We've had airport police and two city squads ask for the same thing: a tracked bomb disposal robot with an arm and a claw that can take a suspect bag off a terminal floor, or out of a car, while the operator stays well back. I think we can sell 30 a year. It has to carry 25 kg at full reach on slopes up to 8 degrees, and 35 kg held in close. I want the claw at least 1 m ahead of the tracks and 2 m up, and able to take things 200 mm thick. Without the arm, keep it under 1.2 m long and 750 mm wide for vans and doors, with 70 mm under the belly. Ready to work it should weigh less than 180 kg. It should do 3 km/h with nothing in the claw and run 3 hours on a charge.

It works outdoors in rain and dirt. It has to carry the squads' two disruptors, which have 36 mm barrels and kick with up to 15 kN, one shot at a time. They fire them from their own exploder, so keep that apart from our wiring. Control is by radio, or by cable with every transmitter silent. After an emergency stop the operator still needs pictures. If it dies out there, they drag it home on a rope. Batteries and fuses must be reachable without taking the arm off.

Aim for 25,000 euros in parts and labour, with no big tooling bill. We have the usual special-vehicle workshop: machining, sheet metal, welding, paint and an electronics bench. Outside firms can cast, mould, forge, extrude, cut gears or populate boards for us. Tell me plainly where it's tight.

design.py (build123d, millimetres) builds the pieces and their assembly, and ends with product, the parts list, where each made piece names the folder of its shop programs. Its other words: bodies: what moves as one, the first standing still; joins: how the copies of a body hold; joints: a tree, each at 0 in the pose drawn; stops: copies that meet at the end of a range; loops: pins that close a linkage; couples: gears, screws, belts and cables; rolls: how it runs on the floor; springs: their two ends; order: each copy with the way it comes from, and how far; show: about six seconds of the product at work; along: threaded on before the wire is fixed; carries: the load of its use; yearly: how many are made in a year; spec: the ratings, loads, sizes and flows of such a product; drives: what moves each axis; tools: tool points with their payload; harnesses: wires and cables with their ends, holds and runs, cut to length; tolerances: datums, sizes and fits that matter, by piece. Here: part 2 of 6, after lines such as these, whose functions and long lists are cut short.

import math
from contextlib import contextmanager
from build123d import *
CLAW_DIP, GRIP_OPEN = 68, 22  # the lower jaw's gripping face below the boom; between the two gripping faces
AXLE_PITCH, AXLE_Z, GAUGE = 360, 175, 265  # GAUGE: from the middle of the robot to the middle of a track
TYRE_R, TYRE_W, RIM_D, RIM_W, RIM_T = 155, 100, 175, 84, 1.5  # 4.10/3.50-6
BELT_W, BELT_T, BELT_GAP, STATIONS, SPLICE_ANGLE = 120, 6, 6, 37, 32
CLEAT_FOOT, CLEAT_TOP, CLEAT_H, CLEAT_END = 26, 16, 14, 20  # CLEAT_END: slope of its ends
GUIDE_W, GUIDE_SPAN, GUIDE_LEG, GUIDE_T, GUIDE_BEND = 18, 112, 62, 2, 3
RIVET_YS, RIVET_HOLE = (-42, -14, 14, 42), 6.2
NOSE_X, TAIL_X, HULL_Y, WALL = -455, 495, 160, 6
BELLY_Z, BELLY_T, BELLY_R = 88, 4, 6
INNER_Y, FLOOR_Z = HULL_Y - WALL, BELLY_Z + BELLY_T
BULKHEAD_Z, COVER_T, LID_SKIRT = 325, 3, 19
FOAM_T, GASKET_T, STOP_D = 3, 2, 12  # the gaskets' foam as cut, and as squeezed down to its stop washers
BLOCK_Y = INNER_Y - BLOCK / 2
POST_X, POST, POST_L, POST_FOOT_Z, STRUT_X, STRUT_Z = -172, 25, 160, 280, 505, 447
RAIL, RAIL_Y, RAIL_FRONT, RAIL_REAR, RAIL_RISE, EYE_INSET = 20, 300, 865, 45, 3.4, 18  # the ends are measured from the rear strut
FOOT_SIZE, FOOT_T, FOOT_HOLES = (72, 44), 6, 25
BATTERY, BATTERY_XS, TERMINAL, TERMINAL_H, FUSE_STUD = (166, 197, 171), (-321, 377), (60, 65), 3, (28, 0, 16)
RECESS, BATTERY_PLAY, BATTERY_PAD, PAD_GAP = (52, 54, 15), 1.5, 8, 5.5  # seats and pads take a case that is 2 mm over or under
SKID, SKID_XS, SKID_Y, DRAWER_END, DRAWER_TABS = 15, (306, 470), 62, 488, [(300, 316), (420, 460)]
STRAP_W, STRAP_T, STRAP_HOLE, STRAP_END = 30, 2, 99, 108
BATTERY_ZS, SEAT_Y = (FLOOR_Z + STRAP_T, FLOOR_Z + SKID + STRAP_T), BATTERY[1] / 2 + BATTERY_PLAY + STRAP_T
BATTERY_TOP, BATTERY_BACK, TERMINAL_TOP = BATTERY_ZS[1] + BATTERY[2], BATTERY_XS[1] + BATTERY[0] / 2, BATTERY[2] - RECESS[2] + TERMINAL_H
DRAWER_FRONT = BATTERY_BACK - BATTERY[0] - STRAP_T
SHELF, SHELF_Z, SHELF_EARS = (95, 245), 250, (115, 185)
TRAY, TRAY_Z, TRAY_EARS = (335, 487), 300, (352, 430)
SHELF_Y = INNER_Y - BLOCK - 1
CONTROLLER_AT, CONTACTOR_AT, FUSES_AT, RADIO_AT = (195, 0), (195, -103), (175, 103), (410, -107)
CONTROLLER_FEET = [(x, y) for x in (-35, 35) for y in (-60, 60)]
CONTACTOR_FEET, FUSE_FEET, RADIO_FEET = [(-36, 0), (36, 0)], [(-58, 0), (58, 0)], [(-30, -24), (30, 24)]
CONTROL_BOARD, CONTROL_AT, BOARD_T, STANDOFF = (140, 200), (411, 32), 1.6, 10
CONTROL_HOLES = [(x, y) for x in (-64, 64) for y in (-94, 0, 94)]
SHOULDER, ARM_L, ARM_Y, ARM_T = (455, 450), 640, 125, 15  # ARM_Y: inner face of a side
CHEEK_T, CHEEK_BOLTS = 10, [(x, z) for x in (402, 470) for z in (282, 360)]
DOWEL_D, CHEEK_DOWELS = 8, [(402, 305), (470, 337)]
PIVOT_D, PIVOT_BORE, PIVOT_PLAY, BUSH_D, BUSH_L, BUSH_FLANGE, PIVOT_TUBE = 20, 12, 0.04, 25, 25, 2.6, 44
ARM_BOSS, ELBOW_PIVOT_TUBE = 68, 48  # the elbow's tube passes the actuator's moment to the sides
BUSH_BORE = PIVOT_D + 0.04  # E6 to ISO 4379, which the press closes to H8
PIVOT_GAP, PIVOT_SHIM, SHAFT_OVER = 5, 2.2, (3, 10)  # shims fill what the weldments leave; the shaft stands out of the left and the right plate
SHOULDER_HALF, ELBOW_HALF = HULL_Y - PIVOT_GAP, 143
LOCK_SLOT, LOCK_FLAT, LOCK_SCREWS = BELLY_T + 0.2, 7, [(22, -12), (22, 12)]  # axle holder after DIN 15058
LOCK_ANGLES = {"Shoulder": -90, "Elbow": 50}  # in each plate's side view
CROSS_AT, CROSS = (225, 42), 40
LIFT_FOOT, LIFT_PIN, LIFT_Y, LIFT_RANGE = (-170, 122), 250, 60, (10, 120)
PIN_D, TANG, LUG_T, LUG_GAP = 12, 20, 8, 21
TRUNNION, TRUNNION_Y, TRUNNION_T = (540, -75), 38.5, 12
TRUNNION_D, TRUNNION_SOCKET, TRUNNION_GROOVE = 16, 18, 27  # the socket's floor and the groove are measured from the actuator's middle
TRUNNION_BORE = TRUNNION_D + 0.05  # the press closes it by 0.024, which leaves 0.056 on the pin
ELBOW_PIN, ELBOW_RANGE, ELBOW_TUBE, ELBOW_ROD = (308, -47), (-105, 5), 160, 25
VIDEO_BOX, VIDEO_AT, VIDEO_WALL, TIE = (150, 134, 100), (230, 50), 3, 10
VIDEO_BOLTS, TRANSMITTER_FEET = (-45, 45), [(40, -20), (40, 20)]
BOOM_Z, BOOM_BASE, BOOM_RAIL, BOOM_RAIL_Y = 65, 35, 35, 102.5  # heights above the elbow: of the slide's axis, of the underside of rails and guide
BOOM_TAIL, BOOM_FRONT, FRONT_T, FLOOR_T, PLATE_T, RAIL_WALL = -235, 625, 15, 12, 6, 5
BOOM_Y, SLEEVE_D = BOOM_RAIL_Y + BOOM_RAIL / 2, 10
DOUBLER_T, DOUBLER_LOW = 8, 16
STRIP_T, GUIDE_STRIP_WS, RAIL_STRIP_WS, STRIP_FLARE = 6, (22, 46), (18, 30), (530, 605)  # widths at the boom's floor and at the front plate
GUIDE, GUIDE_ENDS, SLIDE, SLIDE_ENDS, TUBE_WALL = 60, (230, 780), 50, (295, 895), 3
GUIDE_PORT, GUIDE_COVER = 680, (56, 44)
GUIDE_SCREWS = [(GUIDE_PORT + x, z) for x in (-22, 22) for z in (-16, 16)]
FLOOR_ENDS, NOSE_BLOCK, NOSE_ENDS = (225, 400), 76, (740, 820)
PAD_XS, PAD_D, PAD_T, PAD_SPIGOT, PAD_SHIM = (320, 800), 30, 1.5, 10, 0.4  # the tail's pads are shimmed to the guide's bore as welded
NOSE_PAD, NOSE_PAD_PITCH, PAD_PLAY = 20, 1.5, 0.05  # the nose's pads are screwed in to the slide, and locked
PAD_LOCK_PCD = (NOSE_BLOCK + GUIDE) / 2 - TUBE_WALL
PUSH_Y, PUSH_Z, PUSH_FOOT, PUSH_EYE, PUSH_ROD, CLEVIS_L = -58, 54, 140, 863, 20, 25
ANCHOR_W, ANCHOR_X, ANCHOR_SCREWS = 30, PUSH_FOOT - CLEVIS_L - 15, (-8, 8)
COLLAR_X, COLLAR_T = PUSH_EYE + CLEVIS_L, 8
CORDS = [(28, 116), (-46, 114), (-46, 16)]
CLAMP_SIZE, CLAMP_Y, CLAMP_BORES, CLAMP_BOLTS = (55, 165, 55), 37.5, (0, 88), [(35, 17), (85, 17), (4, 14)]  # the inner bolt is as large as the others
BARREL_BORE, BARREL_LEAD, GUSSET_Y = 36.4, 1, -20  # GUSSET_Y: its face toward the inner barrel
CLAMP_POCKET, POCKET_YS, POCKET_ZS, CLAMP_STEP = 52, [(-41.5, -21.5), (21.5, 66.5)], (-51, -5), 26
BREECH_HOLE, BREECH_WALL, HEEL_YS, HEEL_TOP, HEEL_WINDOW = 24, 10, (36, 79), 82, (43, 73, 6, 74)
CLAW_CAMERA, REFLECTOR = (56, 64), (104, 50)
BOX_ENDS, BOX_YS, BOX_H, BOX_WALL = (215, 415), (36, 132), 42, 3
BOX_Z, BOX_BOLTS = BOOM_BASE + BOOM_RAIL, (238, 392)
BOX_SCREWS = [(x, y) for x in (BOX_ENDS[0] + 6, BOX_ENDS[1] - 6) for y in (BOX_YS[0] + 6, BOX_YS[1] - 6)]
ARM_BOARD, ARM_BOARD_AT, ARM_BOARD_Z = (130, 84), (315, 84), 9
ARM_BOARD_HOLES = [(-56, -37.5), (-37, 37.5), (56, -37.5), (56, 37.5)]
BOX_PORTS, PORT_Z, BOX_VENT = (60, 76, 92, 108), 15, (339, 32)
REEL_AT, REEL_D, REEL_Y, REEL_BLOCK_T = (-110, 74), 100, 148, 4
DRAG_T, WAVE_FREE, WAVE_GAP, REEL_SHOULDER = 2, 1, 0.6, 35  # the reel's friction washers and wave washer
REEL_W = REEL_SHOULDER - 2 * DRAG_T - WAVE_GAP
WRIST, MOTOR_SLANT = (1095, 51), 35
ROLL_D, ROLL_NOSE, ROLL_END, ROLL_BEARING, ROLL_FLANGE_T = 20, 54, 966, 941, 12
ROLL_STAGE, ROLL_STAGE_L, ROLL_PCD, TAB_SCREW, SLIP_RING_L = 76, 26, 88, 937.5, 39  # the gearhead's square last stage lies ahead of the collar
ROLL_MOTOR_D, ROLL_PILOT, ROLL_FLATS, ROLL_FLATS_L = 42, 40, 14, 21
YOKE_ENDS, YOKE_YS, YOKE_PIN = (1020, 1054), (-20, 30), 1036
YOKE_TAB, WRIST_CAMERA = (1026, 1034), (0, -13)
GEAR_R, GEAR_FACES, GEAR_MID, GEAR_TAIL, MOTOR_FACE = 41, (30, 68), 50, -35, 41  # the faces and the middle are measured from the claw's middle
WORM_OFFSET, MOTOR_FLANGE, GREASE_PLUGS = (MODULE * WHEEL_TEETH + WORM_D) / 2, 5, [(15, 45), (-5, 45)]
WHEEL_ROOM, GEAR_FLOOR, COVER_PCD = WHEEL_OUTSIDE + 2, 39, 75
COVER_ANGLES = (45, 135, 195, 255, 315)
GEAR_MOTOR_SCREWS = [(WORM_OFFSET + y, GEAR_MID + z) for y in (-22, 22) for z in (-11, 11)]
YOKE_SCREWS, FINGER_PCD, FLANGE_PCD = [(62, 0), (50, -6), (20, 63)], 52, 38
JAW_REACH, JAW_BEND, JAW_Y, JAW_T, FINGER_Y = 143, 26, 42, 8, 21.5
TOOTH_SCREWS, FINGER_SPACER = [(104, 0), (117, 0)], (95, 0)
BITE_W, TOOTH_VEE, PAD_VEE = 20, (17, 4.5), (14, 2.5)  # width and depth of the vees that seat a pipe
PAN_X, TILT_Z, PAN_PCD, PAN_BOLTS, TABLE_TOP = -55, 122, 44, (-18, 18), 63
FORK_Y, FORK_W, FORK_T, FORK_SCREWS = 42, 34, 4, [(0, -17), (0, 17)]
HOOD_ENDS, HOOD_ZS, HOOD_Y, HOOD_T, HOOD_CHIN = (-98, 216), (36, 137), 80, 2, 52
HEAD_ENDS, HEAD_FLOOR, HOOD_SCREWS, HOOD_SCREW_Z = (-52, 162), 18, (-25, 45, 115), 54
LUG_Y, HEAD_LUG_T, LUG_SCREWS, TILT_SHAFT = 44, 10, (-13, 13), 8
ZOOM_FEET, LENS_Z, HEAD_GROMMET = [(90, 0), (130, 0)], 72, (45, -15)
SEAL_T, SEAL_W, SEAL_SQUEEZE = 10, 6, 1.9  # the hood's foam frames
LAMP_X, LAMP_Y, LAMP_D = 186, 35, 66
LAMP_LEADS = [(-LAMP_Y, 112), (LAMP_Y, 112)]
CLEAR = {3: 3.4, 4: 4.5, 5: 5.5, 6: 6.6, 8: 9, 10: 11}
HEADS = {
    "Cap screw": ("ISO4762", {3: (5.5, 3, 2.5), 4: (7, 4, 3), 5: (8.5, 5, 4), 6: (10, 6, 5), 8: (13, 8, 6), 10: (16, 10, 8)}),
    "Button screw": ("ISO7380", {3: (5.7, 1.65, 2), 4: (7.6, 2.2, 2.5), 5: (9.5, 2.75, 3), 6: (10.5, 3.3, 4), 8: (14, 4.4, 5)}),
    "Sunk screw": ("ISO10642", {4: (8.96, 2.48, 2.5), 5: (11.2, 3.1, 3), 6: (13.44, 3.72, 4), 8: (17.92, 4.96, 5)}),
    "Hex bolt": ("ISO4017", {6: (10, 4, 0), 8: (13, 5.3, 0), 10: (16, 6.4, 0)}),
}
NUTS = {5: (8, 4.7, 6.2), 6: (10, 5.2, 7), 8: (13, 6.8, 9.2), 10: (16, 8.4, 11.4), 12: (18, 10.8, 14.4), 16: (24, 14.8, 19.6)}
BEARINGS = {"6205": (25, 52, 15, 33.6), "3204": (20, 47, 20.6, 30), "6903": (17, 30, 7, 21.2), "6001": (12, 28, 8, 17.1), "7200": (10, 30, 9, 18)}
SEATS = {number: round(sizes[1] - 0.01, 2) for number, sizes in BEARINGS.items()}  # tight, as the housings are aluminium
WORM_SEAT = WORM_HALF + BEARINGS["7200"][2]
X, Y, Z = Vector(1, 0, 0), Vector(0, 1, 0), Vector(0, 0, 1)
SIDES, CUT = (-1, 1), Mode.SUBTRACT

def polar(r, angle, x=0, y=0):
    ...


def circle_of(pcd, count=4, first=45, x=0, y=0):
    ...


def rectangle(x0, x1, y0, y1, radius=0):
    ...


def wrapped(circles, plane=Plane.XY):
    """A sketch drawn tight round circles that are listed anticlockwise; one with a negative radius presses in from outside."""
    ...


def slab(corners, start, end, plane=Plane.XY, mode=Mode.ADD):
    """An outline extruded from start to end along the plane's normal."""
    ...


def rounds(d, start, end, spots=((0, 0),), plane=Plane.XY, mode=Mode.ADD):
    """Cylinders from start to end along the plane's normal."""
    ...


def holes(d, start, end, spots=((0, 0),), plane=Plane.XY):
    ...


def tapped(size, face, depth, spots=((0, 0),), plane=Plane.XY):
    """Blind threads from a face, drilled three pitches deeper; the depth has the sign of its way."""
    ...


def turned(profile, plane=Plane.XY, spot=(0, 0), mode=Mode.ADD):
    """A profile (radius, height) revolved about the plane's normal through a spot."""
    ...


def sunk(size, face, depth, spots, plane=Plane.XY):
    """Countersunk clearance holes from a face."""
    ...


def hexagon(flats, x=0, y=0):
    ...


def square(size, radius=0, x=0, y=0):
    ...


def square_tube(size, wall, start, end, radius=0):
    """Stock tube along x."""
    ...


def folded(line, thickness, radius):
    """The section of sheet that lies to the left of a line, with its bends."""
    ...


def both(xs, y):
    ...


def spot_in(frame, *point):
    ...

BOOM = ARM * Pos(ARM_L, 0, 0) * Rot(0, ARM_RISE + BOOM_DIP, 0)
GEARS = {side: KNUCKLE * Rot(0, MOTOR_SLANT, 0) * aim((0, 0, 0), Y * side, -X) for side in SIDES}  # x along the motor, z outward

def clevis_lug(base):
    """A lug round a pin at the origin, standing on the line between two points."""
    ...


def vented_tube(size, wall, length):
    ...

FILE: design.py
def make_battery_drawer():
    """The rear battery slides out on it, level and with its fuse on; the side tabs lie clear of the chains."""
    half = SEAT_Y - 3 * STRAP_T
    with BuildPart() as drawer:
        slab(folded([(DRAWER_FRONT, 26), (DRAWER_FRONT, 0), (DRAWER_END, 0), (DRAWER_END, 64)], STRAP_T, STRAP_T), -half, half, Plane.XZ)
        for ends in DRAWER_TABS:
            slab(folded([(-SEAT_Y, 15), (-SEAT_Y, 0), (SEAT_Y, 0), (SEAT_Y, 15)], STRAP_T, STRAP_T), *ends, Plane.YZ)
        slab(rectangle(-50, 50, 16, 48, 12), DRAWER_END - STRAP_T, DRAWER_END, Plane.YZ, CUT)  # hand hole
        slab(rectangle(SKID_XS[0] + 14, SKID_XS[1] - 14, 20 - SKID_Y, SKID_Y - 20, 10), 0, STRAP_T, mode=CUT)
    return drawer.part


def make_battery_tray():
    with BuildPart() as tray:
        slab(folded([(-SEAT_Y, 18), (-SEAT_Y, 0), (SEAT_Y, 0), (SEAT_Y, 18)], STRAP_T, STRAP_T), -BATTERY[0] / 2, BATTERY[0] / 2, Plane.YZ)
        slab(rectangle(-55, 55, -70, 70, 10), 0, STRAP_T, mode=CUT)
        slab(rectangle(-STRAP_END, STRAP_END, -STRAP_W / 2, STRAP_W / 2, 3), 0, STRAP_T)
        holes(CLEAR[6], 0, STRAP_T, [(k * STRAP_HOLE, 0) for k in SIDES])
    return tray.part


def make_battery_clamp():
    """On the hatch: its two pads press the rear battery down and against the runner's stop."""
    back, top = BATTERY_BACK + PAD_GAP, BATTERY_TOP + PAD_GAP
    with BuildPart() as clamp:
        slab(folded([(back - 36, top), (back, top), (back, top - 43), (TAIL_X + GASKET_T, top - 43)], COVER_T, COVER_T), -75, 75, Plane.XZ)
    return clamp.part


def make_battery_strap():
    half, top = BATTERY[0] / 2 + BATTERY_PLAY, BATTERY[2] + PAD_GAP
    with BuildPart() as strap:
        slab(folded([(-STRAP_END, 0), (-half, 0), (-half, top), (half, top), (half, 0), (STRAP_END, 0)], STRAP_T, STRAP_T), -STRAP_W / 2, STRAP_W / 2, Plane.XZ)
        holes(8.7, 0, STRAP_T, [(k * STRAP_HOLE, 0) for k in SIDES])
    return strap.part


def make_battery_pad():
    with BuildPart() as pad:
        slab(rectangle(-75, 75, -STRAP_W / 2, STRAP_W / 2, 3), PAD_GAP - BATTERY_PAD, PAD_GAP)
    return pad.part


def shifted(spots, by):
    return [(x + by[0], y + by[1]) for x, y in spots]


SHELF_NUTS = shifted(CONTROLLER_FEET, CONTROLLER_AT) + shifted(CONTACTOR_FEET, CONTACTOR_AT) + shifted(FUSE_FEET, FUSES_AT)


def eared_plate(ends, ears):
    slab(rectangle(*ends, -SHELF_Y, SHELF_Y, 4), 0, COVER_T)
    for x in ears:
        slab(rectangle(x - 12, x + 12, 0.5 - INNER_Y, INNER_Y - 0.5, 3), 0, COVER_T)
    holes(CLEAR[6], 0, COVER_T, both(ears, BLOCK_Y))


def make_power_shelf():
    with BuildPart() as shelf:
        eared_plate(SHELF, SHELF_EARS)
        slab(rectangle(SHELF[0] - 20, SHELF[0] + 48, -72, 72, 10), 0, COVER_T, mode=CUT)  # way for the motor leads
        holes(5.4, 0, COVER_T, SHELF_NUTS)
    return shelf.part


def make_electronics_tray():
    with BuildPart() as tray:
        eared_plate(TRAY, TRAY_EARS)
        holes(16, 0, COVER_T, both(sorted({x for x, z in CHEEK_BOLTS}), SHELF_Y + 4))  # to pass the cheeks' bolts
        holes(5.4, 0, COVER_T, shifted(RADIO_FEET, RADIO_AT))
        holes(4.2, 0, COVER_T, shifted(CONTROL_HOLES, CONTROL_AT))
    return tray.part


def board(size, screws, sockets, plugs):
    with BuildPart() as laminate:
        slab(rectangle(-size[0] / 2, size[0] / 2, -size[1] / 2, size[1] / 2), 0, BOARD_T)
        holes(3.2, 0, BOARD_T, screws)
        holes(3, 0, BOARD_T, [(x - math.copysign(inward, x), y + across) for ref, (kind, (x, y), *rest) in sockets.items() for inward, across in SOCKET_PEGS.get((kind, len(plugs[ref])), [])])
    return laminate.part


def make_control_board():
    return board(CONTROL_BOARD, CONTROL_HOLES, CONTROL_SOCKETS, CONTROL_PLUGS)


def make_arm_board():
    return board(ARM_BOARD, ARM_BOARD_HOLES, ARM_SOCKETS, ARM_PLUGS)


# Tracks

BELT_R = TYRE_R + BELT_T / 2
BELT_L = 4 * AXLE_PITCH + 2 * math.pi * BELT_R


def on_track(station):
    """A place on the belt's inner face, z outward, counted in pitches from the splice over the nose and back along the top."""
    along = (station * BELT_L / STATIONS + BELT_R * math.radians(90 + SPLICE_ANGLE)) % BELT_L
    rear, along = divmod(along, BELT_L / 2)
    turn = min(along / BELT_R, math.pi)
    return Rot(0, 180 * rear, 0) * Pos(along - turn * BELT_R - AXLE_PITCH, 0, 0) * Rot(0, math.degrees(turn) - 180, 0) * Pos(0, 0, TYRE_R)


def make_track_belt():
    """Cut from three-ply polyester conveyor belting, EP 400/3, which stretches 0.3% at the peak pull."""
    with BuildPart() as belt:
        with BuildSketch(Plane.XZ):
            SlotCenterToCenter(2 * AXLE_PITCH, 2 * (TYRE_R + BELT_T))
            SlotCenterToCenter(2 * AXLE_PITCH, 2 * TYRE_R, mode=CUT)
        extrude(amount=BELT_W / 2, both=True)
        with Locations(on_track(0)):
            Box(BELT_GAP, BELT_W, 4 * BELT_T, mode=CUT)
        with Locations(*[on_track(k) * Pos(0, y, 0) for k in range(1, STATIONS) for y in RIVET_YS]):
            Cylinder(RIVET_HOLE / 2, 4 * BELT_T, mode=CUT)
    return belt.part


CLEAT_SECTION = [(-CLEAT_FOOT / 2, 0), (CLEAT_FOOT / 2, 0), (CLEAT_TOP / 2, CLEAT_H), (-CLEAT_TOP / 2, CLEAT_H)]


def make_track_cleat():
    top = BELT_W / 2 - CLEAT_H * math.tan(math.radians(CLEAT_END))
    with BuildPart() as cleat:
        slab(CLEAT_SECTION, -BELT_W / 2, BELT_W / 2, Plane.YZ)
        slab([(-BELT_W / 2, 0), (BELT_W / 2, 0), (top, CLEAT_H), (-top, CLEAT_H)], -CLEAT_FOOT, CLEAT_FOOT, Plane.XZ, Mode.INTERSECT)
    return cleat.part


def make_track_guide():
    """Bent soft, then hardened and tempered: a leg springs back from 400 N at the tyre's wall."""
    half = GUIDE_SPAN / 2
    with BuildPart() as guide:
        slab(folded([(half, -GUIDE_LEG), (half, 0), (-half, 0), (-half, -GUIDE_LEG)], GUIDE_T, GUIDE_BEND), -GUIDE_W / 2, GUIDE_W / 2, Plane.YZ)
        fillet(guide.edges().filter_by(Axis.Y).group_by(Axis.Z)[0], 4)
        holes(RIVET_HOLE, -GUIDE_T, 0, [(0, y) for y in RIVET_YS])
    return guide.part


# Lower arm

STRUT_BOLTS = [(STRUT_X, STRUT_Z + k * FOOT_HOLES) for k in SIDES]


def lock_holes(joint, centre=(0, 0)):
    return [polar(y, LOCK_ANGLES[joint] + 90, *polar(x, LOCK_ANGLES[joint], *centre)) for x, y in LOCK_SCREWS]


def make_shoulder_cheek():
    with BuildPart() as cheek:
        slab([(384, 262, 8), (490, 262, 8), (490, 380, 20), (530, 405, 10), (530, 486, 10), (428, 486, 25), (384, 400, 30)], 0, CHEEK_T)
        holes(CLEAR[10], 0, CHEEK_T, CHEEK_BOLTS)
        holes(PIVOT_D, 0, CHEEK_T, [SHOULDER])
        holes(DOWEL_D, 0, CHEEK_T, CHEEK_DOWELS)
        holes(6, 0, CHEEK_T, STRUT_BOLTS + lock_holes("Shoulder", SHOULDER))
    return cheek.part


def make_arm_side():
    """Both edges run tangent into the elbow's boss, which takes the boom's whole moment beside a weld."""
    with BuildPart() as side:
        extrude(wrapped([(0, -20, 0), (500, -220, -200), (ARM_L, 0, ARM_BOSS / 2), (540, 243, -200), (380, 6, 60), (202, 6, 60), (0, 22, 0)]), ARM_T, dir=Z)
        rounds(ARM_BOSS, 0, ARM_T)
        holes(PIVOT_TUBE + 0.3, 0, ARM_T)
        holes(ELBOW_PIVOT_TUBE + 0.3, 0, ARM_T, [(ARM_L, 0)])
        for window in ([(404, 22, 14), (490, 15.5, 7.5)], [(125, 15.5, 7.5), (180, 21, 13)]):
            extrude(wrapped(window), ARM_T, dir=Z, mode=CUT)
        extrude(wrapped([(282, 23, 16), (352, 23, 16)]), ARM_T, dir=Z, mode=CUT)  # behind the gusset
    return side.part


def make_arm_gusset():
    with BuildPart() as gusset:
        slab([(255, -12, 8), (360, -12, 8), (392, 24, 8), (360, 60, 8), (255, 60, 8), (223, 24, 8)], 0, BELLY_T)
    return gusset.part


def pivot_tube(d, half):
    """The two bush seats are reamed in line once the arm is welded."""
    r, bore = d / 2, BUSH_D / 2
    end = [(12, half - BUSH_L - 1), (bore, half - BUSH_L - 1), (bore, half - 0.5), (bore + 0.5, half), (r - 1, half), (r, half - 1)]
    with BuildPart() as tube:
        turned(end + [(x, -z) for x, z in end[::-1]])
    return tube.part


def make_shoulder_tube():
    return pivot_tube(PIVOT_TUBE, SHOULDER_HALF)


def make_elbow_tube():
    return pivot_tube(ELBOW_PIVOT_TUBE, ELBOW_HALF)


def make_pivot_bush():
    r, seat = BUSH_BORE / 2, BUSH_D / 2 + 0.02
    with BuildPart() as bush:
        turned([(r + 0.5, BUSH_FLANGE), (18, BUSH_FLANGE), (18, 0), (seat, 0), (seat, 1 - BUSH_L), (seat - 0.4, -BUSH_L), (r + 0.5, -BUSH_L), (r, 0.5 - BUSH_L), (r, BUSH_FLANGE - 0.5)])
    return bush.part


def pivot_shaft(half):
    """The axle holder in its slot keeps it from turning and sliding; the other end floats, whatever the weldment's width."""
    with BuildPart() as shaft:
        rounds(PIVOT_D - PIVOT_PLAY, -half - SHAFT_OVER[0], half + SHAFT_OVER[1])
        chamfer(shaft.edges().filter_by(GeomType.CIRCLE), 1)
        holes(PIVOT_BORE, -half - SHAFT_OVER[0], half + SHAFT_OVER[1])
        slab(rectangle(LOCK_FLAT, PIVOT_D, -PIVOT_D, PIVOT_D), half, half + LOCK_SLOT, mode=CUT)
    return shaft.part


def make_axle_holder():
    with BuildPart() as holder:
        slab(rectangle(LOCK_FLAT, 31, -21, 21, 3), 0, BELLY_T)
        holes(CLEAR[6], 0, BELLY_T, LOCK_SCREWS)
    return holder.part


ELBOW_LUG_Y = ELBOW_HALF + PIVOT_GAP


def make_shoulder_shaft():
    return pivot_shaft(HULL_Y + CHEEK_T)


def make_elbow_shaft():
    return pivot_shaft(ELBOW_LUG_Y + CHEEK_T)


def make_shaft_keeper():
    with BuildPart() as keeper:
        rounds(32, 0, BELLY_T)
        holes(CLEAR[8], 0, BELLY_T)
    return keeper.part


def make_arm_cross_tube():
    with BuildPart() as tube:
        square_tube(CROSS, 5, -ARM_Y, ARM_Y)
        holes(CLEAR[6], -CROSS / 2, CROSS / 2, [(VIDEO_AT[1] + y, 0) for y in VIDEO_BOLTS])
    return tube.part


def make_lift_lug():
    return clevis_lug([(CROSS_AT[0] - LIFT_PIN + k * CROSS / 2, CROSS_AT[1] - CROSS / 2) for k in (1, -1)])


def make_trunnion_lug():
    with BuildPart() as lug:
        extrude(wrapped([(*TRUNNION, 20), (ARM_L, 0, ARM_BOSS / 2)]), TRUNNION_T, dir=Z)
        holes(ELBOW_PIVOT_TUBE + 0.3, 0, TRUNNION_T, [(ARM_L, 0)])
        holes(20, 0, TRUNNION_T, [TRUNNION])
    return lug.part


def make_trunnion_bush():
    top, r = TRUNNION_T + 3, TRUNNION_BORE / 2
    with BuildPart() as bush:
        turned([(r + 0.4, 0), (9.62, 0), (10.02, 0.4), (10.02, TRUNNION_T), (13, TRUNNION_T), (13, top), (r + 0.4, top), (r, top - 0.4), (r, 0.4)])
    return bush.part


def make_trunnion_pin():
    """Stands 20 deep in the actuator's yoke, where a set screw in its groove keeps it"""
    r, foot, head = TRUNNION_D / 2 - 0.015, TRUNNION_SOCKET + 0.5, TRUNNION_Y + TRUNNION_T + 3.5
    near, far = TRUNNION_GROOVE - 2.6, TRUNNION_GROOVE + 2.6
    with BuildPart() as pin:
        turned([(0, foot), (r - 0.6, foot), (r, foot + 0.6), (r, near), (7, near), (7, far), (r, far), (r, head), (11, head), (11, head + 3.5), (10.5, head + 4), (0, head + 4)])
    return pin.part


PIN_HALF = LUG_GAP / 2 + LUG_T
PIN_GROOVE = PIN_HALF + 0.5


def make_clevis_pin():
    r = PIN_D / 2 - 0.04
    with BuildPart() as pin:
        turned([(0, -PIN_HALF - 3), (7.5, -PIN_HALF - 3), (8, -PIN_HALF - 2.5), (8, -PIN_HALF), (r, -PIN_HALF), (r, PIN_GROOVE), (4.5, PIN_GROOVE), (4.5, PIN_GROOVE + 1.15),  # groove to DIN 6799
                (r, PIN_GROOVE + 1.15), (r, PIN_GROOVE + 3), (r - 1, PIN_GROOVE + 4), (0, PIN_GROOVE + 4)])
    return pin.part


VIDEO_TIES = [(k * (VIDEO_BOX[0] / 2 - VIDEO_WALL - TIE / 2), z) for k in SIDES for z in (VIDEO_WALL + TIE / 2, VIDEO_BOX[2] - VIDEO_WALL - TIE / 2)]
VIDEO_GLAND, VIDEO_AERIAL = (25, 30), (-30, 70)


def make_video_box():
    length, width, height = VIDEO_BOX
    with BuildPart() as box:
        slab(rectangle(-length / 2, length / 2, 0, height), -width / 2, width / 2, Plane.XZ)
        slab(rectangle(VIDEO_WALL - length / 2, length / 2 - VIDEO_WALL, VIDEO_WALL, height - VIDEO_WALL), -width / 2, width / 2, Plane.XZ, CUT)
        holes(8.7, 0, VIDEO_WALL, [(CROSS_AT[0] - VIDEO_AT[0], y) for y in VIDEO_BOLTS])
        holes(CLEAR[4], 0, VIDEO_WALL, TRANSMITTER_FEET)
        holes(12.5, -length / 2, VIDEO_WALL - length / 2, [VIDEO_GLAND, VIDEO_AERIAL], Plane.YZ)
    return box.part


def make_video_box_end():
    with BuildPart() as end:
        slab(rectangle(-VIDEO_BOX[0] / 2, VIDEO_BOX[0] / 2, 0, VIDEO_BOX[2], 1), 0, COVER_T)
        holes(CLEAR[4], 0, COVER_T, VIDEO_TIES)
    return end.part


def make_tie_post():
    with BuildPart() as post:
        Box(TIE, TIE, VIDEO_BOX[1])
        for side in SIDES:
            tapped(4, side * VIDEO_BOX[1] / 2, -side * 8)
    return post.part


# Boom

REEL_SCREWS = [(REEL_AT[0] + k * 21, BOOM_BASE + BOOM_RAIL / 2) for k in SIDES]


def sleeved(size, xs, plane, side):
    """Holes for screws through a rail; one wall lets in a sleeve that bears on the other"""
    holes(CLEAR[size], -BOOM_RAIL / 2, BOOM_RAIL / 2, [(x, 0) for x in xs], plane)
    holes(SLEEVE_D + 0.2, 0, side * BOOM_RAIL / 2, [(x, 0) for x in xs], plane)


def boom_rail(side):
    square_tube(BOOM_RAIL, RAIL_WALL, BOOM_TAIL, BOOM_FRONT)
    sleeved(5, [PAN_X + x for x in PAN_BOLTS], Plane.XY, 1)
    sleeved(6, [ANCHOR_X + x for x in ANCHOR_SCREWS], Plane.XZ, -side)


def make_left_boom_rail():
    with BuildPart() as rail:
        boom_rail(1)
        sleeved(5, BOX_BOLTS, Plane.XY, -1)
        holes(5, -BOOM_RAIL / 2, 0, [(x, 0) for x, z in REEL_SCREWS], Plane.XZ)
    return rail.part


def make_right_boom_rail():
    with BuildPart() as rail:
        boom_rail(-1)
    return rail.part


def make_boom_cross_tube():
    return vented_tube(RAIL, 2, 2 * BOOM_RAIL_Y - BOOM_RAIL)


def make_guide_tube():
    with BuildPart() as tube:
        square_tube(GUIDE, TUBE_WALL, *GUIDE_ENDS, 6)
        holes(4, -GUIDE / 2, 0, GUIDE_SCREWS, Plane.XZ)
        holes(14, -GUIDE / 2, 0, [(GUIDE_PORT, 0)], Plane.XZ)  # to blow grit out from behind the nose's pads
    return tube.part


def make_guide_cover():
    with BuildPart() as cover:
        slab(rectangle(GUIDE_PORT - GUIDE_COVER[0] / 2, GUIDE_PORT + GUIDE_COVER[0] / 2, -GUIDE_COVER[1] / 2, GUIDE_COVER[1] / 2, 3), 0, COVER_T)
        holes(CLEAR[4], 0, COVER_T, GUIDE_SCREWS)
    return cover.part


def make_boom_floor():
    with BuildPart() as plate:
        slab(rectangle(*FLOOR_ENDS, 8 - BOOM_Y, BOOM_Y - 8, 5), 0, FLOOR_T)
        for x in BOX_BOLTS:
            slab(rectangle(x - 16, x + 16, BOOM_RAIL_Y - 8, BOOM_Y + 10, 4), 0, FLOOR_T, mode=CUT)
    return plate.part


def make_boom_fork():
    return clevis_lug([(x - ELBOW_PIN[0], BOOM_BASE - FLOOR_T - ELBOW_PIN[1]) for x in (365, 255)])


def make_elbow_lug():
    with BuildPart() as lug:
        extrude(wrapped([(0, 0, 24), (85, BOOM_BASE, 0), (85, BOX_Z + 5, 0), (5, BOX_Z + 5, 0)]), CHEEK_T, dir=Z)
        holes(PIVOT_D, 0, CHEEK_T)
        holes(6, 0, CHEEK_T, lock_holes("Elbow"))
    return lug.part


SPACER_T = ELBOW_LUG_Y - BOOM_Y - DOUBLER_T


def make_elbow_spacer():
    with BuildPart() as spacer:
        slab(rectangle(18, 78, BOOM_BASE + 5, BOX_Z), 0, SPACER_T)
    return spacer.part


def make_rail_doubler():
    """Welded along a rail's outer side, it carries the elbow lug's offset pull forward to the boom's floor"""
    with BuildPart() as doubler:
        slab([(8, BOX_Z), (8, BOOM_BASE + 3), (24, BOOM_BASE, 10), (56, DOUBLER_LOW, 30), (270, DOUBLER_LOW, 60), (370, 44, 4), (370, 60, 4), (200, BOX_Z - 5), (125, BOX_Z)], 0, DOUBLER_T)
        extrude(wrapped([(ANCHOR_X + x, BOOM_BASE + BOOM_RAIL / 2, 6.5) for x in ANCHOR_SCREWS]), DOUBLER_T, dir=Z, mode=CUT)
    return doubler.part


def make_guide_strip():
    """Welded under the guide, and bevelled for butt welds to floor and front plate, it carries the inner disruptor's kick back to the floor"""
    narrow, wide = (width / 2 for width in GUIDE_STRIP_WS)
    half = [(FLOOR_ENDS[1], narrow), (STRIP_FLARE[0], narrow, 60), (STRIP_FLARE[1], wide, 60), (BOOM_FRONT, wide)]
    with BuildPart() as strip:
        slab(half + [(x, -y, *r) for x, y, *r in half[::-1]], 0, STRIP_T)
    return strip.part


def make_rail_strip():
    """The same under the left rail, for the outer disruptor. It meets the floor inboard of the junction box's nut"""
    (narrow, wide), inner, start = RAIL_STRIP_WS, BOOM_Y - BOOM_RAIL, FLOOR_ENDS[1]
    with BuildPart() as strip:
        slab([(start, inner - narrow / 2), (start + 50, inner, 60), (BOOM_FRONT, inner), (BOOM_FRONT, inner + wide), (STRIP_FLARE[1], inner + wide, 60), (start + 30, inner + narrow, 60), (start, inner + narrow / 2)], 0, STRIP_T)
    return strip.part


def make_boom_front_plate():
    with BuildPart() as plate:
        slab([(-BOOM_Y - 4, 0, 5), (BOOM_Y + 4, 0, 5), (BOOM_Y + 4, 85, 5), (46, 85, 6), (46, 134, 14), (-64, 134, 14), (-64, 85, 6), (-BOOM_Y - 4, 85, 5)], 0, FRONT_T)
        slab(square(GUIDE + 0.4, 6, y=BOOM_Z), 0, FRONT_T, mode=CUT)
        holes(PUSH_ROD + 16, 0, FRONT_T, [(PUSH_Y, PUSH_Z)])
        holes(CLEAR[8], 0, FRONT_T, CLAMP_BOLTS)
        holes(12, 0, FRONT_T, [*CORDS, CLAW_CAMERA])  # M12 x 1.5
    return plate.part


def make_boom_gusset():
    start = BOOM_FRONT + FRONT_T
    with BuildPart() as gusset:
        slab([(start, BOOM_BASE), (start, 0), (start + 2, -2), (start + 2, -35, 4), (672, -35, 6), (NOSE_ENDS[0] - 4, 8, 6), (NOSE_ENDS[0] - 4, BOOM_BASE)], 0, LUG_T)
    return gusset.part


SPINE, SPINE_START = 25, 440


def make_boom_spine():
    with BuildPart() as spine:
        square_tube(SPINE, 2, SPINE_START, BOOM_FRONT)
    return spine.part

def make_push_anchor():
    half = BOOM_Y - BOOM_RAIL
    with BuildPart() as bar:
        Box(ANCHOR_W, 2 * half, BOOM_RAIL)
        holes(20, -BOOM_RAIL / 2, BOOM_RAIL / 2, [(0, y) for y in (-24, 0, 24, 48)])
        for side in SIDES:
            tapped(6, side * half, -side * 12, [(x, 0) for x in ANCHOR_SCREWS], Plane.XZ)
    return bar.part


def make_push_lug():
    return clevis_lug([(-CLEVIS_L, 15.5), (-CLEVIS_L, -15.5)])


def make_pan_plate():
    with BuildPart() as plate:
        slab(rectangle(-31, 31, 8 - BOOM_Y, BOOM_Y - 8, 5), 0, PLATE_T)
        holes(27, 0, PLATE_T)
        holes(CLEAR[4], 0, PLATE_T, circle_of(PAN_PCD))
        holes(CLEAR[5], 0, PLATE_T, both(PAN_BOLTS, BOOM_RAIL_Y))
    return plate.part


def make_nose_block():
    """Welded on the guide's end."""
    with BuildPart() as block:
        slab(square(NOSE_BLOCK, 5), *NOSE_ENDS, Plane.YZ)
        slab(square(GUIDE + 1, 5.5), NOSE_ENDS[0], GUIDE_ENDS[1], Plane.YZ, CUT)
        slab(square(GUIDE - 2 * TUBE_WALL + 2, 5.5), *NOSE_ENDS, Plane.YZ, CUT)
        for plane in (Plane.XY, Plane.XZ):
            holes(NOSE_PAD, -NOSE_BLOCK / 2, NOSE_BLOCK / 2, [(PAD_XS[1], 0)], plane)
        holes(5, PAD_XS[1], NOSE_ENDS[1], circle_of(PAD_LOCK_PCD, first=0), Plane.YZ)
    return block.part


NOSE_PAD_ENDS = (SLIDE / 2 + PAD_PLAY, NOSE_BLOCK / 2)


def make_nose_pad():
    """A threaded plug, set with a pin spanner"""
    r, (face, back) = NOSE_PAD / 2, NOSE_PAD_ENDS
    with BuildPart() as pad:
        turned([(0, face), (r - 1, face), (r, face + 1), (r, back), (0, back)])
        holes(3.2, back - 5, back, both([0], 5))
    return pad.part


def make_slide_pad():
    spigot = PAD_SPIGOT / 2 + 0.04
    with BuildPart() as pad:
        turned([(0, -3.4), (spigot - 0.4, -3.4), (spigot, -3), (spigot, 0), (PAD_D / 2, 0), (PAD_D / 2, PAD_T - 0.5), (PAD_D / 2 - 1, PAD_T), (0, PAD_T)])
    return pad.part


def make_slide_tube():
    with BuildPart() as tube:
        square_tube(SLIDE, TUBE_WALL, *SLIDE_ENDS, 4)
        for plane in (Plane.XY, Plane.XZ):
            holes(PAD_SPIGOT, -SLIDE / 2, SLIDE / 2, [(PAD_XS[0], 0)], plane)
    return tube.part


def make_slide_collar():
    with BuildPart() as collar:
        slab([(-62, 2, 12), (-30, 2, 12), (-19, 24, 8), (43, 24, 10), (43, 130, 12), (-60, 130, 12), (-80, 74, 10), (-80, 34, 10)], 0, COLLAR_T)
        slab(square(SLIDE + 0.3, 4, y=BOOM_Z), 0, COLLAR_T, mode=CUT)
        holes(12.5, 0, COLLAR_T, CORDS)
        holes(CLEAR[6], 0, COLLAR_T, circle_of(ROLL_PCD, y=BOOM_Z))
    return collar.part


CLAMP_X = BOOM_FRONT + FRONT_T - CLAMP_SIZE[0]


def make_tool_clamp():
    """Takes two disruptor barrels of 36 mm, which shoot under the wrist with the claw rolled over and its jaws up. Each breech stands on the floor of its bore,
    and the screw only keeps it there. A kick of 15 kN goes through the floor, and into the front plate by the three bolts and the heel above them."""
    length, width, height = CLAMP_SIZE
    heel, bores = [(HEEL_YS[1], CLAMP_STEP, 7), (HEEL_YS[1], HEEL_TOP, 5), (HEEL_YS[0], HEEL_TOP, 5), (HEEL_YS[0], CLAMP_STEP, 7)], [(y, -height / 2) for y in CLAMP_BORES]
    with BuildPart() as clamp:
        slab(rectangle(CLAMP_Y - width / 2, CLAMP_Y + width / 2, -height, -0.5, 3), CLAMP_X, CLAMP_X + length, Plane.YZ)
        slab([(-16, -8), (108, -8), (108, -0.5), (98, -0.5, 7), (98, CLAMP_STEP, 5), *heel, (-6, CLAMP_STEP, 5), (-6, -0.5, 7), (-16, -0.5)], CLAMP_X, BOOM_FRONT, Plane.YZ)
        slab(rectangle(*HEEL_WINDOW, 11), CLAMP_X, BOOM_FRONT, Plane.YZ, CUT)  # way for the camera's lead
        holes(BARREL_BORE, CLAMP_X + BREECH_WALL, CLAMP_X + length, bores, Plane.YZ)
        chamfer(clamp.edges(Select.LAST).filter_by(GeomType.CIRCLE).group_by(Axis.X)[-1], BARREL_LEAD)
        holes(BREECH_HOLE, CLAMP_X, CLAMP_X + BREECH_WALL, bores, Plane.YZ)  # for the firing leads
        for ys in POCKET_YS:
            slab(rectangle(*ys, *POCKET_ZS, 9), CLAMP_X, CLAMP_X + CLAMP_POCKET, Plane.YZ, CUT)
        tapped(8, BOOM_FRONT, -21, CLAMP_BOLTS, Plane.YZ)
        holes(6, -height, -height / 2, [(CLAMP_X + length / 2, y) for y in CLAMP_BORES])
    return clamp.part


def make_junction_box():
    (x0, x1), (y0, y1) = BOX_ENDS, BOX_YS
    a, b, c, d, post = x0 + BOX_WALL, x1 - BOX_WALL, y0 + BOX_WALL, y1 - BOX_WALL, 9
    room = [(a + post, c, 5.5), (b - post, c, 5.5), (b - post, c + post, 3), (b, c + post, 5.5), (b, d - post, 5.5), (b - post, d - post, 3),
            (b - post, d, 5.5), (a + post, d, 5.5), (a + post, d - post, 3), (a, d - post, 5.5), (a, c + post, 5.5), (a + post, c + post, 3)]
    with BuildPart() as box:
        slab(rectangle(x0, x1, y0, y1, 5), 0, BOX_H)
        slab(room, BOX_WALL, BOX_H, mode=CUT)
        tapped(4, BOX_H, -8, BOX_SCREWS)
        holes(CLEAR[5], 0, BOX_WALL, [(x, BOOM_RAIL_Y) for x in BOX_BOLTS])
        holes(4.2, 0, BOX_WALL, shifted(ARM_BOARD_HOLES, ARM_BOARD_AT))
        for start in (x0, b):
            holes(12, start, start + BOX_WALL, [(y, PORT_Z) for y in BOX_PORTS], Plane.YZ)
        holes(6, -y1, -d, [BOX_VENT], Plane.XZ)
    return box.part


def make_junction_lid():
    with BuildPart() as lid:
        slab(rectangle(*BOX_ENDS, *BOX_YS, 5), 0, COVER_T)
        holes(CLEAR[4], 0, COVER_T, BOX_SCREWS)
    return lid.part


def make_reel_block():
    with BuildPart() as block:
        slab(rectangle(REEL_AT[0] - 30, REEL_AT[0] + 30, 44, 94), 0, REEL_BLOCK_T)
        sunk(5, 0, REEL_BLOCK_T, REEL_SCREWS)
        holes(16.2, 0, REEL_BLOCK_T, [REEL_AT])
    return block.part


def make_reel_post():
    length = REEL_Y - DRAG_T - BOOM_Y
    with BuildPart() as post:
        rounds(16, 0, length)
        tapped(8, length, -16)
    return post.part


def make_line_reel():
    """Holds the slack of the disruptors' firing lead, which trails to an exploder of its own, apart from the robot's circuits."""
    r = REEL_D / 2
    with BuildPart() as reel:
        turned([(5, 0), (r, 0), (r, 4), (r - 16, 4), (r - 16, 16), (r, 16), (r, 20), (r - 10, 24), (27, 24), (25, 27), (14, 27), (14, REEL_W), (5, REEL_W)])
    return reel.part


# Wrist and claw

ROLL_FLANGE, ROLL_CLIP = COLLAR_X + COLLAR_T + ROLL_STAGE_L, ROLL_BEARING + BEARINGS["3204"][2]
SPINDLE_ENDS = (ROLL_FLANGE - 16, YOKE_ENDS[1] - 1)


def roll_housing_blank():
    nose, seat, pilot, neck = ROLL_NOSE / 2, SEATS["3204"] / 2, ROLL_PILOT / 2, ROLL_FLANGE + ROLL_FLANGE_T
    with BuildPart() as housing:
        turned([(pilot, ROLL_FLANGE + 0.5), (pilot + 0.5, ROLL_FLANGE), (51, ROLL_FLANGE), (51.5, ROLL_FLANGE + 0.5), (51.5, neck), (nose, neck),
                (nose, ROLL_END - 0.5), (nose - 0.5, ROLL_END), (seat + 0.5, ROLL_END), (seat, ROLL_END - 0.5), (seat, ROLL_CLIP + 1.85), (24.75, ROLL_CLIP + 1.85), (24.75, ROLL_CLIP),  # groove to DIN 472
                (seat, ROLL_CLIP), (seat, ROLL_BEARING), (pilot, ROLL_BEARING)])
    return housing.part


def make_roll_housing():
    blank = roll_housing_blank()
    with BuildPart() as housing:
        add(blank)
        slab(square(ROLL_STAGE, 7), ROLL_FLANGE, ROLL_END, mode=Mode.INTERSECT)
        holes(6, ROLL_FLANGE, ROLL_FLANGE + ROLL_FLANGE_T, circle_of(ROLL_PCD))
        holes(3, 0, ROLL_NOSE / 2, [(0, TAB_SCREW)], Plane.XZ)
    return housing.part


def make_roll_spindle():
    r, (rear, front) = ROLL_D / 2, SPINDLE_ENDS
    with BuildPart() as spindle:
        turned([(0, rear + 3.5), (2, rear), (r - 0.6, rear), (r, rear + 0.6), (r, ROLL_BEARING - 1.3), (9.5, ROLL_BEARING - 1.3), (9.5, ROLL_BEARING), (r, ROLL_BEARING),  # groove to DIN 471
                (r, ROLL_CLIP), (r + 2.5, ROLL_CLIP), (r + 2.5, ROLL_END - 2), (r - 0.02, ROLL_END + 0.5), (r - 0.02, front - 0.6), (r - 0.6, front), (2, front), (0, front - 3.5)])
        for side in SIDES:
            slab(rectangle(-r, r, side * ROLL_FLATS / 2, side * r), rear, rear + ROLL_FLATS_L, mode=CUT)
        holes(6, -r, r, [(0, YOKE_PIN)], Plane.YZ)
    return spindle.part


YOKE_BOLTS = [spot_in(BOOM.inverse() * GEARS[1], x, -y, 0) for x, y in YOKE_SCREWS]


def make_wrist_yoke():
    """Drawn in side view, from the face that carries the pitch housing."""
    (rear, front), width, foot = YOKE_ENDS, YOKE_YS[1] - YOKE_YS[0], WRIST_CAMERA[1] - 10
    with BuildPart() as yoke:
        slab([(rear, 48, 4), (YOKE_TAB[0], 30, 20), (YOKE_TAB[0], foot, 2), (YOKE_TAB[1], foot, 2), (YOKE_TAB[1], 3, 6.5), (front - 7, 3, 5), (front, 18, 10), (front, 74, 6.5), (front + 11, 78, 4), (front + 8, 93, 5), (1030, 93, 5), (rear, 82, 4)], 0, width)
        holes(CLEAR[6], 0, width, [(p.X, p.Z) for p in YOKE_BOLTS])
        holes(ROLL_D, rear, front + 11, [(BOOM_Z, YOKE_YS[1])], Plane.YZ)
        holes(6, 0, width, [(YOKE_PIN, BOOM_Z)])
        holes(12, *YOKE_TAB, [(WRIST_CAMERA[1], YOKE_YS[1] - WRIST_CAMERA[0])], Plane.YZ)  # M12 x 1.5
    return yoke.part


def worm_housing(hand):
    """The worm lies along x, on the side of y that the hand gives."""
    low, high = GEAR_FACES
    ear = [(MOTOR_FACE, 7, 6), (71, 7, 6), (71, -12.5, 6), (30, -12.5)] if hand < 0 else [(MOTOR_FACE, 0)]
    with BuildPart() as housing:
        rounds(2 * GEAR_R, low, high)
        slab([(x, hand * y, *r) for x, y, *r in [(GEAR_TAIL, 0), (GEAR_TAIL, 61, 6), (10, 70, 10), (MOTOR_FACE, 70), *ear]], low, high)
        fillet([housing.edges().filter_by(Axis.Z).sort_by_distance((x, hand * y, GEAR_MID))[0] for x, y in [(GEAR_TAIL, 19), (38, -12.5)][:1 + (hand < 0)]], 6)
        holes(WHEEL_ROOM, GEAR_FLOOR, high)
        holes(SEATS["6903"], GEAR_FLOOR - BEARINGS["6903"][2], high)
        holes(25, low, high)
        for d, floor in ((SEATS["7200"], -WORM_SEAT), (22, -WORM_SEAT - 1), (5, GEAR_TAIL)):  # a longer screw in the tail's plug hole jacks the worm out
            holes(d, floor, MOTOR_FACE, [(hand * WORM_OFFSET, GEAR_MID)], Plane.YZ)
        holes(5, GEAR_MID, high, [(x, hand * y) for x, y in GREASE_PLUGS])
        tapped(4, MOTOR_FACE, -8, [(hand * y, z) for y, z in GEAR_MOTOR_SCREWS], Plane.YZ)
        tapped(3, high, -6, [polar(COVER_PCD / 2, hand * a) for a in COVER_ANGLES])
        if hand < 0:
            tapped(6, low, 12, [(x, -y) for x, y in YOKE_SCREWS])
        else:
            holes(6, low, GEAR_FLOOR, circle_of(FINGER_PCD))
    return housing.part


def make_pitch_housing():
    return worm_housing(-1)


def make_grip_housing():
    return worm_housing(1)


COVER_SEAT, COVER_TOP = GEAR_FACES[1] - 3, GEAR_FACES[1] + 3


def make_gear_cover():
    pilot, seat, top = WHEEL_ROOM / 2 - 0.02, SEATS["6001"] / 2, COVER_SEAT + BEARINGS["6001"][2]
    with BuildPart() as cover:
        turned([(seat + 0.4, COVER_SEAT), (pilot - 0.5, COVER_SEAT), (pilot, COVER_SEAT + 0.5), (pilot, GEAR_FACES[1]), (GEAR_R, GEAR_FACES[1]), (GEAR_R, COVER_TOP - 0.5), (GEAR_R - 0.5, COVER_TOP),
                (20, COVER_TOP), (18, top + 2), (11, top + 2), (11, top), (seat, top), (seat, COVER_SEAT + 0.4)])
        holes(CLEAR[3], GEAR_FACES[1], COVER_TOP, [polar(COVER_PCD / 2, a) for a in COVER_ANGLES])
    return cover.part


FLANGE_FACES, SHAFT_TOP, FLATS = (FINGER_Y - JAW_T, FINGER_Y), COVER_SEAT + BEARINGS["6001"][2], 13


def jaw_shaft_blank():
    (back, face), bearing = FLANGE_FACES, GEAR_FLOOR - BEARINGS["6903"][2]
    with BuildPart() as shaft:
        turned([(0, back), (24.5, back), (25, back + 0.5), (25, face), (10.5, face), (10.5, bearing), (8.5, bearing), (8.5, COVER_SEAT - 0.5), (8, COVER_SEAT), (6, COVER_SEAT), (6, SHAFT_TOP - 0.5), (5.5, SHAFT_TOP), (0, SHAFT_TOP)])
    return shaft.part


def make_jaw_shaft():
    blank = jaw_shaft_blank()
    with BuildPart() as shaft:
        add(blank)
        with BuildSketch(Plane.XY.offset(GEAR_FLOOR)):
            Circle(10)
            Rectangle(FLATS, FLATS, mode=CUT)
        extrude(amount=COVER_SEAT - GEAR_FLOOR, mode=CUT)
        holes(6, *FLANGE_FACES, circle_of(FLANGE_PCD))
        tapped(5, SHAFT_TOP, -10)
    return shaft.part


PAD_RUBBER, TIP_BAR = 4, (24, 10)


def lower_finger(side):
    """Drawn in side view along its shank; z = 0 is the face toward the robot's left."""
    def at_tip(x, z):
        return tuple(Vector(JAW_REACH + x, z).rotate(Axis.Z, JAW_BEND))[:2]
    seat = -PAD_RUBBER - TIP_BAR[1]
    with BuildPart() as finger:
        rounds(70, 0, JAW_T)
        slab([(0, -20), (120, -12, 22), at_tip(12, seat - 14), at_tip(12, seat), at_tip(-12, seat), (108, 12, 10), (0, 20)], 0, JAW_T)
        holes(21.3 if side > 0 else 23, 0, JAW_T)
        sunk(6, 0, JAW_T, circle_of(FLANGE_PCD) if side > 0 else circle_of(FINGER_PCD, first=45 + CLAW_DIP + JAW_BEND - MOTOR_SLANT))
        sunk(6, *((0, JAW_T) if side > 0 else (JAW_T, -JAW_T)), [FINGER_SPACER])
        tapped(4, 0, -8, [(-6, 0), (6, 0)], Plane((*at_tip(0, seat), JAW_T / 2), X.rotate(Axis.Z, JAW_BEND), Y.rotate(Axis.Z, JAW_BEND)))
    return finger.part


def make_left_lower_finger():
    return lower_finger(1)


def make_right_lower_finger():
    return lower_finger(-1)


FINGER_MIDS = (JAW_T / 2 - GEAR_FACES[0], FINGER_Y + JAW_T / 2)
TIP_SCREWS = [(x, y) for x in (-6, 6) for y in FINGER_MIDS]


def make_finger_spacer():
    length = FINGER_MIDS[1] - FINGER_MIDS[0] - JAW_T
    with BuildPart() as spacer:
        rounds(20, 0, length)
        tapped(6, 0, 12)
        tapped(6, length, -12)
    return spacer.part


def make_jaw_tip_bar():
    with BuildPart() as bar:
        slab(rectangle(-TIP_BAR[0] / 2, TIP_BAR[0] / 2, -JAW_Y, JAW_Y), 0, TIP_BAR[1])
        sunk(4, TIP_BAR[1], -TIP_BAR[1], TIP_SCREWS)
    return bar.part


PAD_SECTION = [(-BITE_W / 2, 0), (BITE_W / 2, 0), (BITE_W / 2, PAD_RUBBER), (PAD_VEE[0] / 2, PAD_RUBBER), (0, PAD_RUBBER - PAD_VEE[1]), (-PAD_VEE[0] / 2, PAD_RUBBER), (-BITE_W / 2, PAD_RUBBER)]


def make_jaw_pad():
    with BuildPart() as pad:
        slab(PAD_SECTION, -JAW_Y, JAW_Y, Plane.YZ)
    return pad.part


JAW_BARS, JAW_BAR = (54, 90), (12, 16)


def make_jaw_hub():
    with BuildPart() as hub:
        extrude(wrapped([(0, 0, 27), (JAW_BARS[0] - JAW_BAR[0] / 2, -JAW_BAR[1] / 2, 0), (JAW_BARS[0] - JAW_BAR[0] / 2, JAW_BAR[1] / 2, 0)]), TRUNNION_T, dir=Z)
        holes(CLEAR[6], 0, TRUNNION_T, circle_of(FLANGE_PCD))
    return hub.part


def make_jaw_cross_bar():
    with BuildPart() as bar:
        Box(JAW_BAR[0], 2 * (JAW_Y - JAW_T), JAW_BAR[1])
    return bar.part


def make_upper_finger():
    with BuildPart() as finger:
        slab([(45, -4, 3), (49.5, -11, 3), (92, -11, 12), (108, -22, 3), (124, 0, 6), (122, 11, 4), (45, 11, 3)], 0, JAW_T)
        holes(CLEAR[5], 0, JAW_T, TOOTH_SCREWS)
    return finger.part


def make_jaw_tooth():
    width, depth = TOOTH_VEE
    tip = [polar(up, 90 - JAW_BEND, *polar(JAW_REACH + x, -JAW_BEND)) for x, up in ((-BITE_W / 2, 0), (-width / 2, 0), (0, depth), (width / 2, 0), (BITE_W / 2, 0))]
    with BuildPart() as tooth:
        slab([(98, 9, 2), (98, -14, 8), *tip, (132, -20, 30), (123, 9, 3)], 0, JAW_T)
        holes(5, 0, JAW_T, TOOTH_SCREWS)
    return tooth.part


# Camera head

PAN_BEARING_TOP, PAN_MOTOR_Z = BOOM_BASE + 2 * BEARINGS["6903"][2], (3, BOOM_BASE - PLATE_T)
PAN_FLATS, CAPSULE_D = 15.5, 10


def make_pan_housing():
    seat = SEATS["6903"] / 2
    with BuildPart() as housing:
        turned([(seat + 0.4, BOOM_BASE), (28, BOOM_BASE), (28, PAN_BEARING_TOP + 3), (27, PAN_BEARING_TOP + 4), (12.5, PAN_BEARING_TOP + 4), (12.5, PAN_BEARING_TOP), (seat, PAN_BEARING_TOP), (seat, BOOM_BASE + 0.4)])
        tapped(4, BOOM_BASE, 9, circle_of(PAN_PCD))
    return housing.part


def make_pan_spindle():
    foot, table = PAN_MOTOR_Z[0] + 2, TABLE_TOP - 8
    with BuildPart() as spindle:
        turned([(CAPSULE_D / 2, foot), (8, foot), (8.5, foot + 0.5), (8.5, BOOM_BASE - 1.1), (8.1, BOOM_BASE - 1.1), (8.1, BOOM_BASE), (8.5, BOOM_BASE),  # groove to DIN 471
                (8.5, PAN_BEARING_TOP), (10.5, PAN_BEARING_TOP), (10.5, table), (25, table), (25, TABLE_TOP - 0.5), (24.5, TABLE_TOP), (CAPSULE_D / 2 + 0.5, TABLE_TOP), (CAPSULE_D / 2, TABLE_TOP - 0.5)])
        for side in SIDES:
            slab(rectangle(-10, 10, side * PAN_FLATS / 2, side * 10), foot, PAN_MOTOR_Z[1], mode=CUT)
        holes(4, table, TABLE_TOP, FORK_SCREWS)
    return spindle.part


FORK_H, TILT_MOTOR_SCREWS = TILT_Z - TABLE_TOP, (-10, 10)


def make_tilt_fork():
    top = FORK_H + FORK_W / 2
    with BuildPart() as fork:
        slab(folded([(-FORK_Y, top), (-FORK_Y, 0), (FORK_Y, 0), (FORK_Y, top)], FORK_T, BELLY_R), -FORK_W / 2, FORK_W / 2, Plane.YZ)
        extrude(wrapped([(-FORK_W / 2, 0, 0), (FORK_W / 2, 0, 0), (0, FORK_H, FORK_W / 2)], Plane.XZ), FORK_Y, both=True, mode=Mode.INTERSECT)
        holes(CLEAR[4], 0, FORK_T, FORK_SCREWS)
        holes(14, 0, FORK_T)
        holes(TILT_SHAFT + 1, -FORK_Y, 0, [(0, FORK_H)], Plane.XZ)
        holes(CLEAR[3], -FORK_Y, 0, [(x, FORK_H) for x in TILT_MOTOR_SCREWS], Plane.XZ)
        holes(6, 0, FORK_Y, [(0, FORK_H)], Plane.XZ)
    return fork.part


def head_lug(driven):
    with BuildPart() as lug:
        extrude(wrapped([(0, 0, 14), (20, HEAD_FLOOR, 0), (-20, HEAD_FLOOR, 0)]), HEAD_LUG_T, dir=Z)
        holes(TILT_SHAFT, 0, HEAD_LUG_T)
        tapped(4, -HEAD_FLOOR, 9, [(x, HEAD_LUG_T / 2) for x in LUG_SCREWS], Plane.XZ)
        if driven:
            holes(5, 0, 14, [(0, HEAD_LUG_T / 2)], Plane.XZ)  # set screw on the shaft's flat
    return lug.part


def make_tilt_drive_lug():
    return head_lug(driven=True)


def make_tilt_idler_lug():
    return head_lug(driven=False)


def make_head_tray():
    (rear, front), half, top = HEAD_ENDS, HOOD_Y - HOOD_T, HOOD_ZS[1] - 2 * HOOD_T
    with BuildPart() as tray:
        slab(folded([(rear, top), (rear, HEAD_FLOOR), (front, HEAD_FLOOR), (front, top)], HOOD_T, HOOD_T), 2 * HOOD_T - half, half - 2 * HOOD_T, Plane.XZ)
        slab(folded([(-half, HOOD_SCREW_Z + 10), (-half, HEAD_FLOOR), (half, HEAD_FLOOR), (half, HOOD_SCREW_Z + 10)], HOOD_T, HOOD_T), rear + 3 * HOOD_T, front - 3 * HOOD_T, Plane.YZ)
        holes(5.4, -half, half, [(x, HOOD_SCREW_Z) for x in HOOD_SCREWS], Plane.XZ)
        holes(CLEAR[4], HEAD_FLOOR, HEAD_FLOOR + HOOD_T, both(LUG_SCREWS, LUG_Y + HEAD_LUG_T / 2) + ZOOM_FEET)
        holes(12, HEAD_FLOOR, HEAD_FLOOR + HOOD_T, [HEAD_GROMMET])
        holes(54, front - HOOD_T, front, [(0, LENS_Z)], Plane.YZ)
        holes(12, front - HOOD_T, front, LAMP_LEADS, Plane.YZ)
    return tray.part


def make_head_hood():
    (rear, front), (low, top) = HOOD_ENDS, HOOD_ZS
    with BuildPart() as hood:
        slab(folded([(HOOD_Y, low), (HOOD_Y, top), (-HOOD_Y, top), (-HOOD_Y, low)], HOOD_T, HOOD_T), rear, front, Plane.YZ)
        slab([(front - HOOD_CHIN, low), (front, low), (front, low + HOOD_CHIN)], -HOOD_Y, HOOD_Y, Plane.XZ, CUT)
        holes(CLEAR[4], -HOOD_Y, HOOD_Y, [(x, HOOD_SCREW_Z) for x in HOOD_SCREWS], Plane.XZ)
        holes(12.5, top - HOOD_T, top, both([LAMP_X], LAMP_Y))
    return hood.part


def make_hood_seal():
    """Inside each end wall: it fills the tray's folded corners, and the hood squeezes it"""
    half, floor, lip, top = HOOD_Y - HOOD_T + SEAL_SQUEEZE, HEAD_FLOOR + HOOD_T, HOOD_SCREW_Z + 10, HOOD_ZS[1] - HOOD_T + SEAL_SQUEEZE
    tray = HOOD_Y - 2 * HOOD_T + 0.5
    edge, inner = [(tray, floor, 2), (tray, lip), (half, lip), (half, top, 4.5)], half - 1 - SEAL_W
    with BuildPart() as frame:
        slab(edge + [(-y, *rest) for y, *rest in edge[::-1]], 0, SEAL_T)
        slab(rectangle(-inner, inner, floor + SEAL_W, top - SEAL_W, 4), 0, SEAL_T, mode=CUT)
    return frame.part


def window_edge(inset=0):
    return rectangle(3 - HOOD_Y + inset, HOOD_Y - 3 - inset, 30 + inset, HOOD_ZS[1] - 3 - inset, 3)


def make_window_gasket():
    with BuildPart() as frame:
        slab(window_edge(3), 0, GASKET_T)
        slab(window_edge(13), 0, GASKET_T, mode=CUT)
    return frame.part


def make_head_window():
    with BuildPart() as window:
        slab(window_edge(), 0, COVER_T)
        holes(4.5, 0, COVER_T, LAMP_LEADS)  # filled with silicone round the lamps' leads
    return window.part


def make_lamp_bracket():
    with BuildPart() as bracket:
        slab(rectangle(-20, 20, -68, 68, 6), 0, COVER_T)
        holes(12.5, 0, COVER_T, both([0], LAMP_Y))
    return bracket.part


# Standard parts

def make_screw(kind, size, length):
    d, height, key = HEADS[kind][1][size]
    r, tip = size / 2, min(0.12 * size, 0.6)
    head = {"Cap screw": [(r, 0), (d / 2, 0), (d / 2, 0.9 * height), (0.45 * d, height), (0, height)],
            "Button screw": [(r, 0), (d / 2, 0), (d / 2, 0.15 * height), (0.45 * d, 0.4 * height), (0.2 * d, height), (0, height)],
            "Sunk screw": [(r, -height), (d / 2, 0), (0, 0)], "Hex bolt": [(r, 0), (0, 0)]}[kind]
    with BuildPart() as screw:
        turned([(0, -length), (r - tip, -length), (r, tip - length), *head])
        if key:
            slab(hexagon(key), head[-1][1] - 0.55 * height, head[-1][1], mode=CUT)
        else:
            slab(hexagon(d), 0, height)
    return screw.part


def make_lock_nut(size):
    flats, height, top = NUTS[size]
    with BuildPart() as nut:
        slab(hexagon(flats), 0, height)
        turned([(0, height), (0.47 * flats, height), (0.4 * flats, top), (0, top)])
        holes(size, 0, top)
    return nut.part


def make_panel_nut(size, flats):
    with BuildPart() as nut:
        slab(hexagon(flats), 0, 4)
        holes(size, 0, 4)
    return nut.part


def make_ring(bore, outside, width):
    with BuildPart() as ring:
        rounds(outside, 0, width)
        holes(bore, 0, width)
    return ring.part


def make_inner_ring(number):
    bore, outside, width, split = BEARINGS[number]
    return make_ring(bore, split, width)


def make_outer_ring(number):
    bore, outside, width, split = BEARINGS[number]
    return make_ring(split + 0.5, outside, width)


def make_clip(bore, outside, width, mouth):
    with BuildPart() as clip:
        add(make_ring(bore, outside, width))
        slab(rectangle(0, outside, -mouth / 2, mouth / 2), 0, width, mode=CUT)
    return clip.part


def make_pin(d, start, end):
    with BuildPart() as pin:
        rounds(d, start, end)
        chamfer(pin.edges().filter_by(GeomType.CIRCLE), d / 10)
    return pin.part


def make_rivet(d, grip):
    head, high = 0.875 * d, 0.6 * d
    with BuildPart() as rivet:
        turned([(0, high), (0.6 * head, 0.75 * high), (head, 0), (d / 2, 0), (d / 2, -grip), (head, -grip), (0.6 * head, -grip - 0.75 * high), (0, -grip - high)])
    return rivet.part
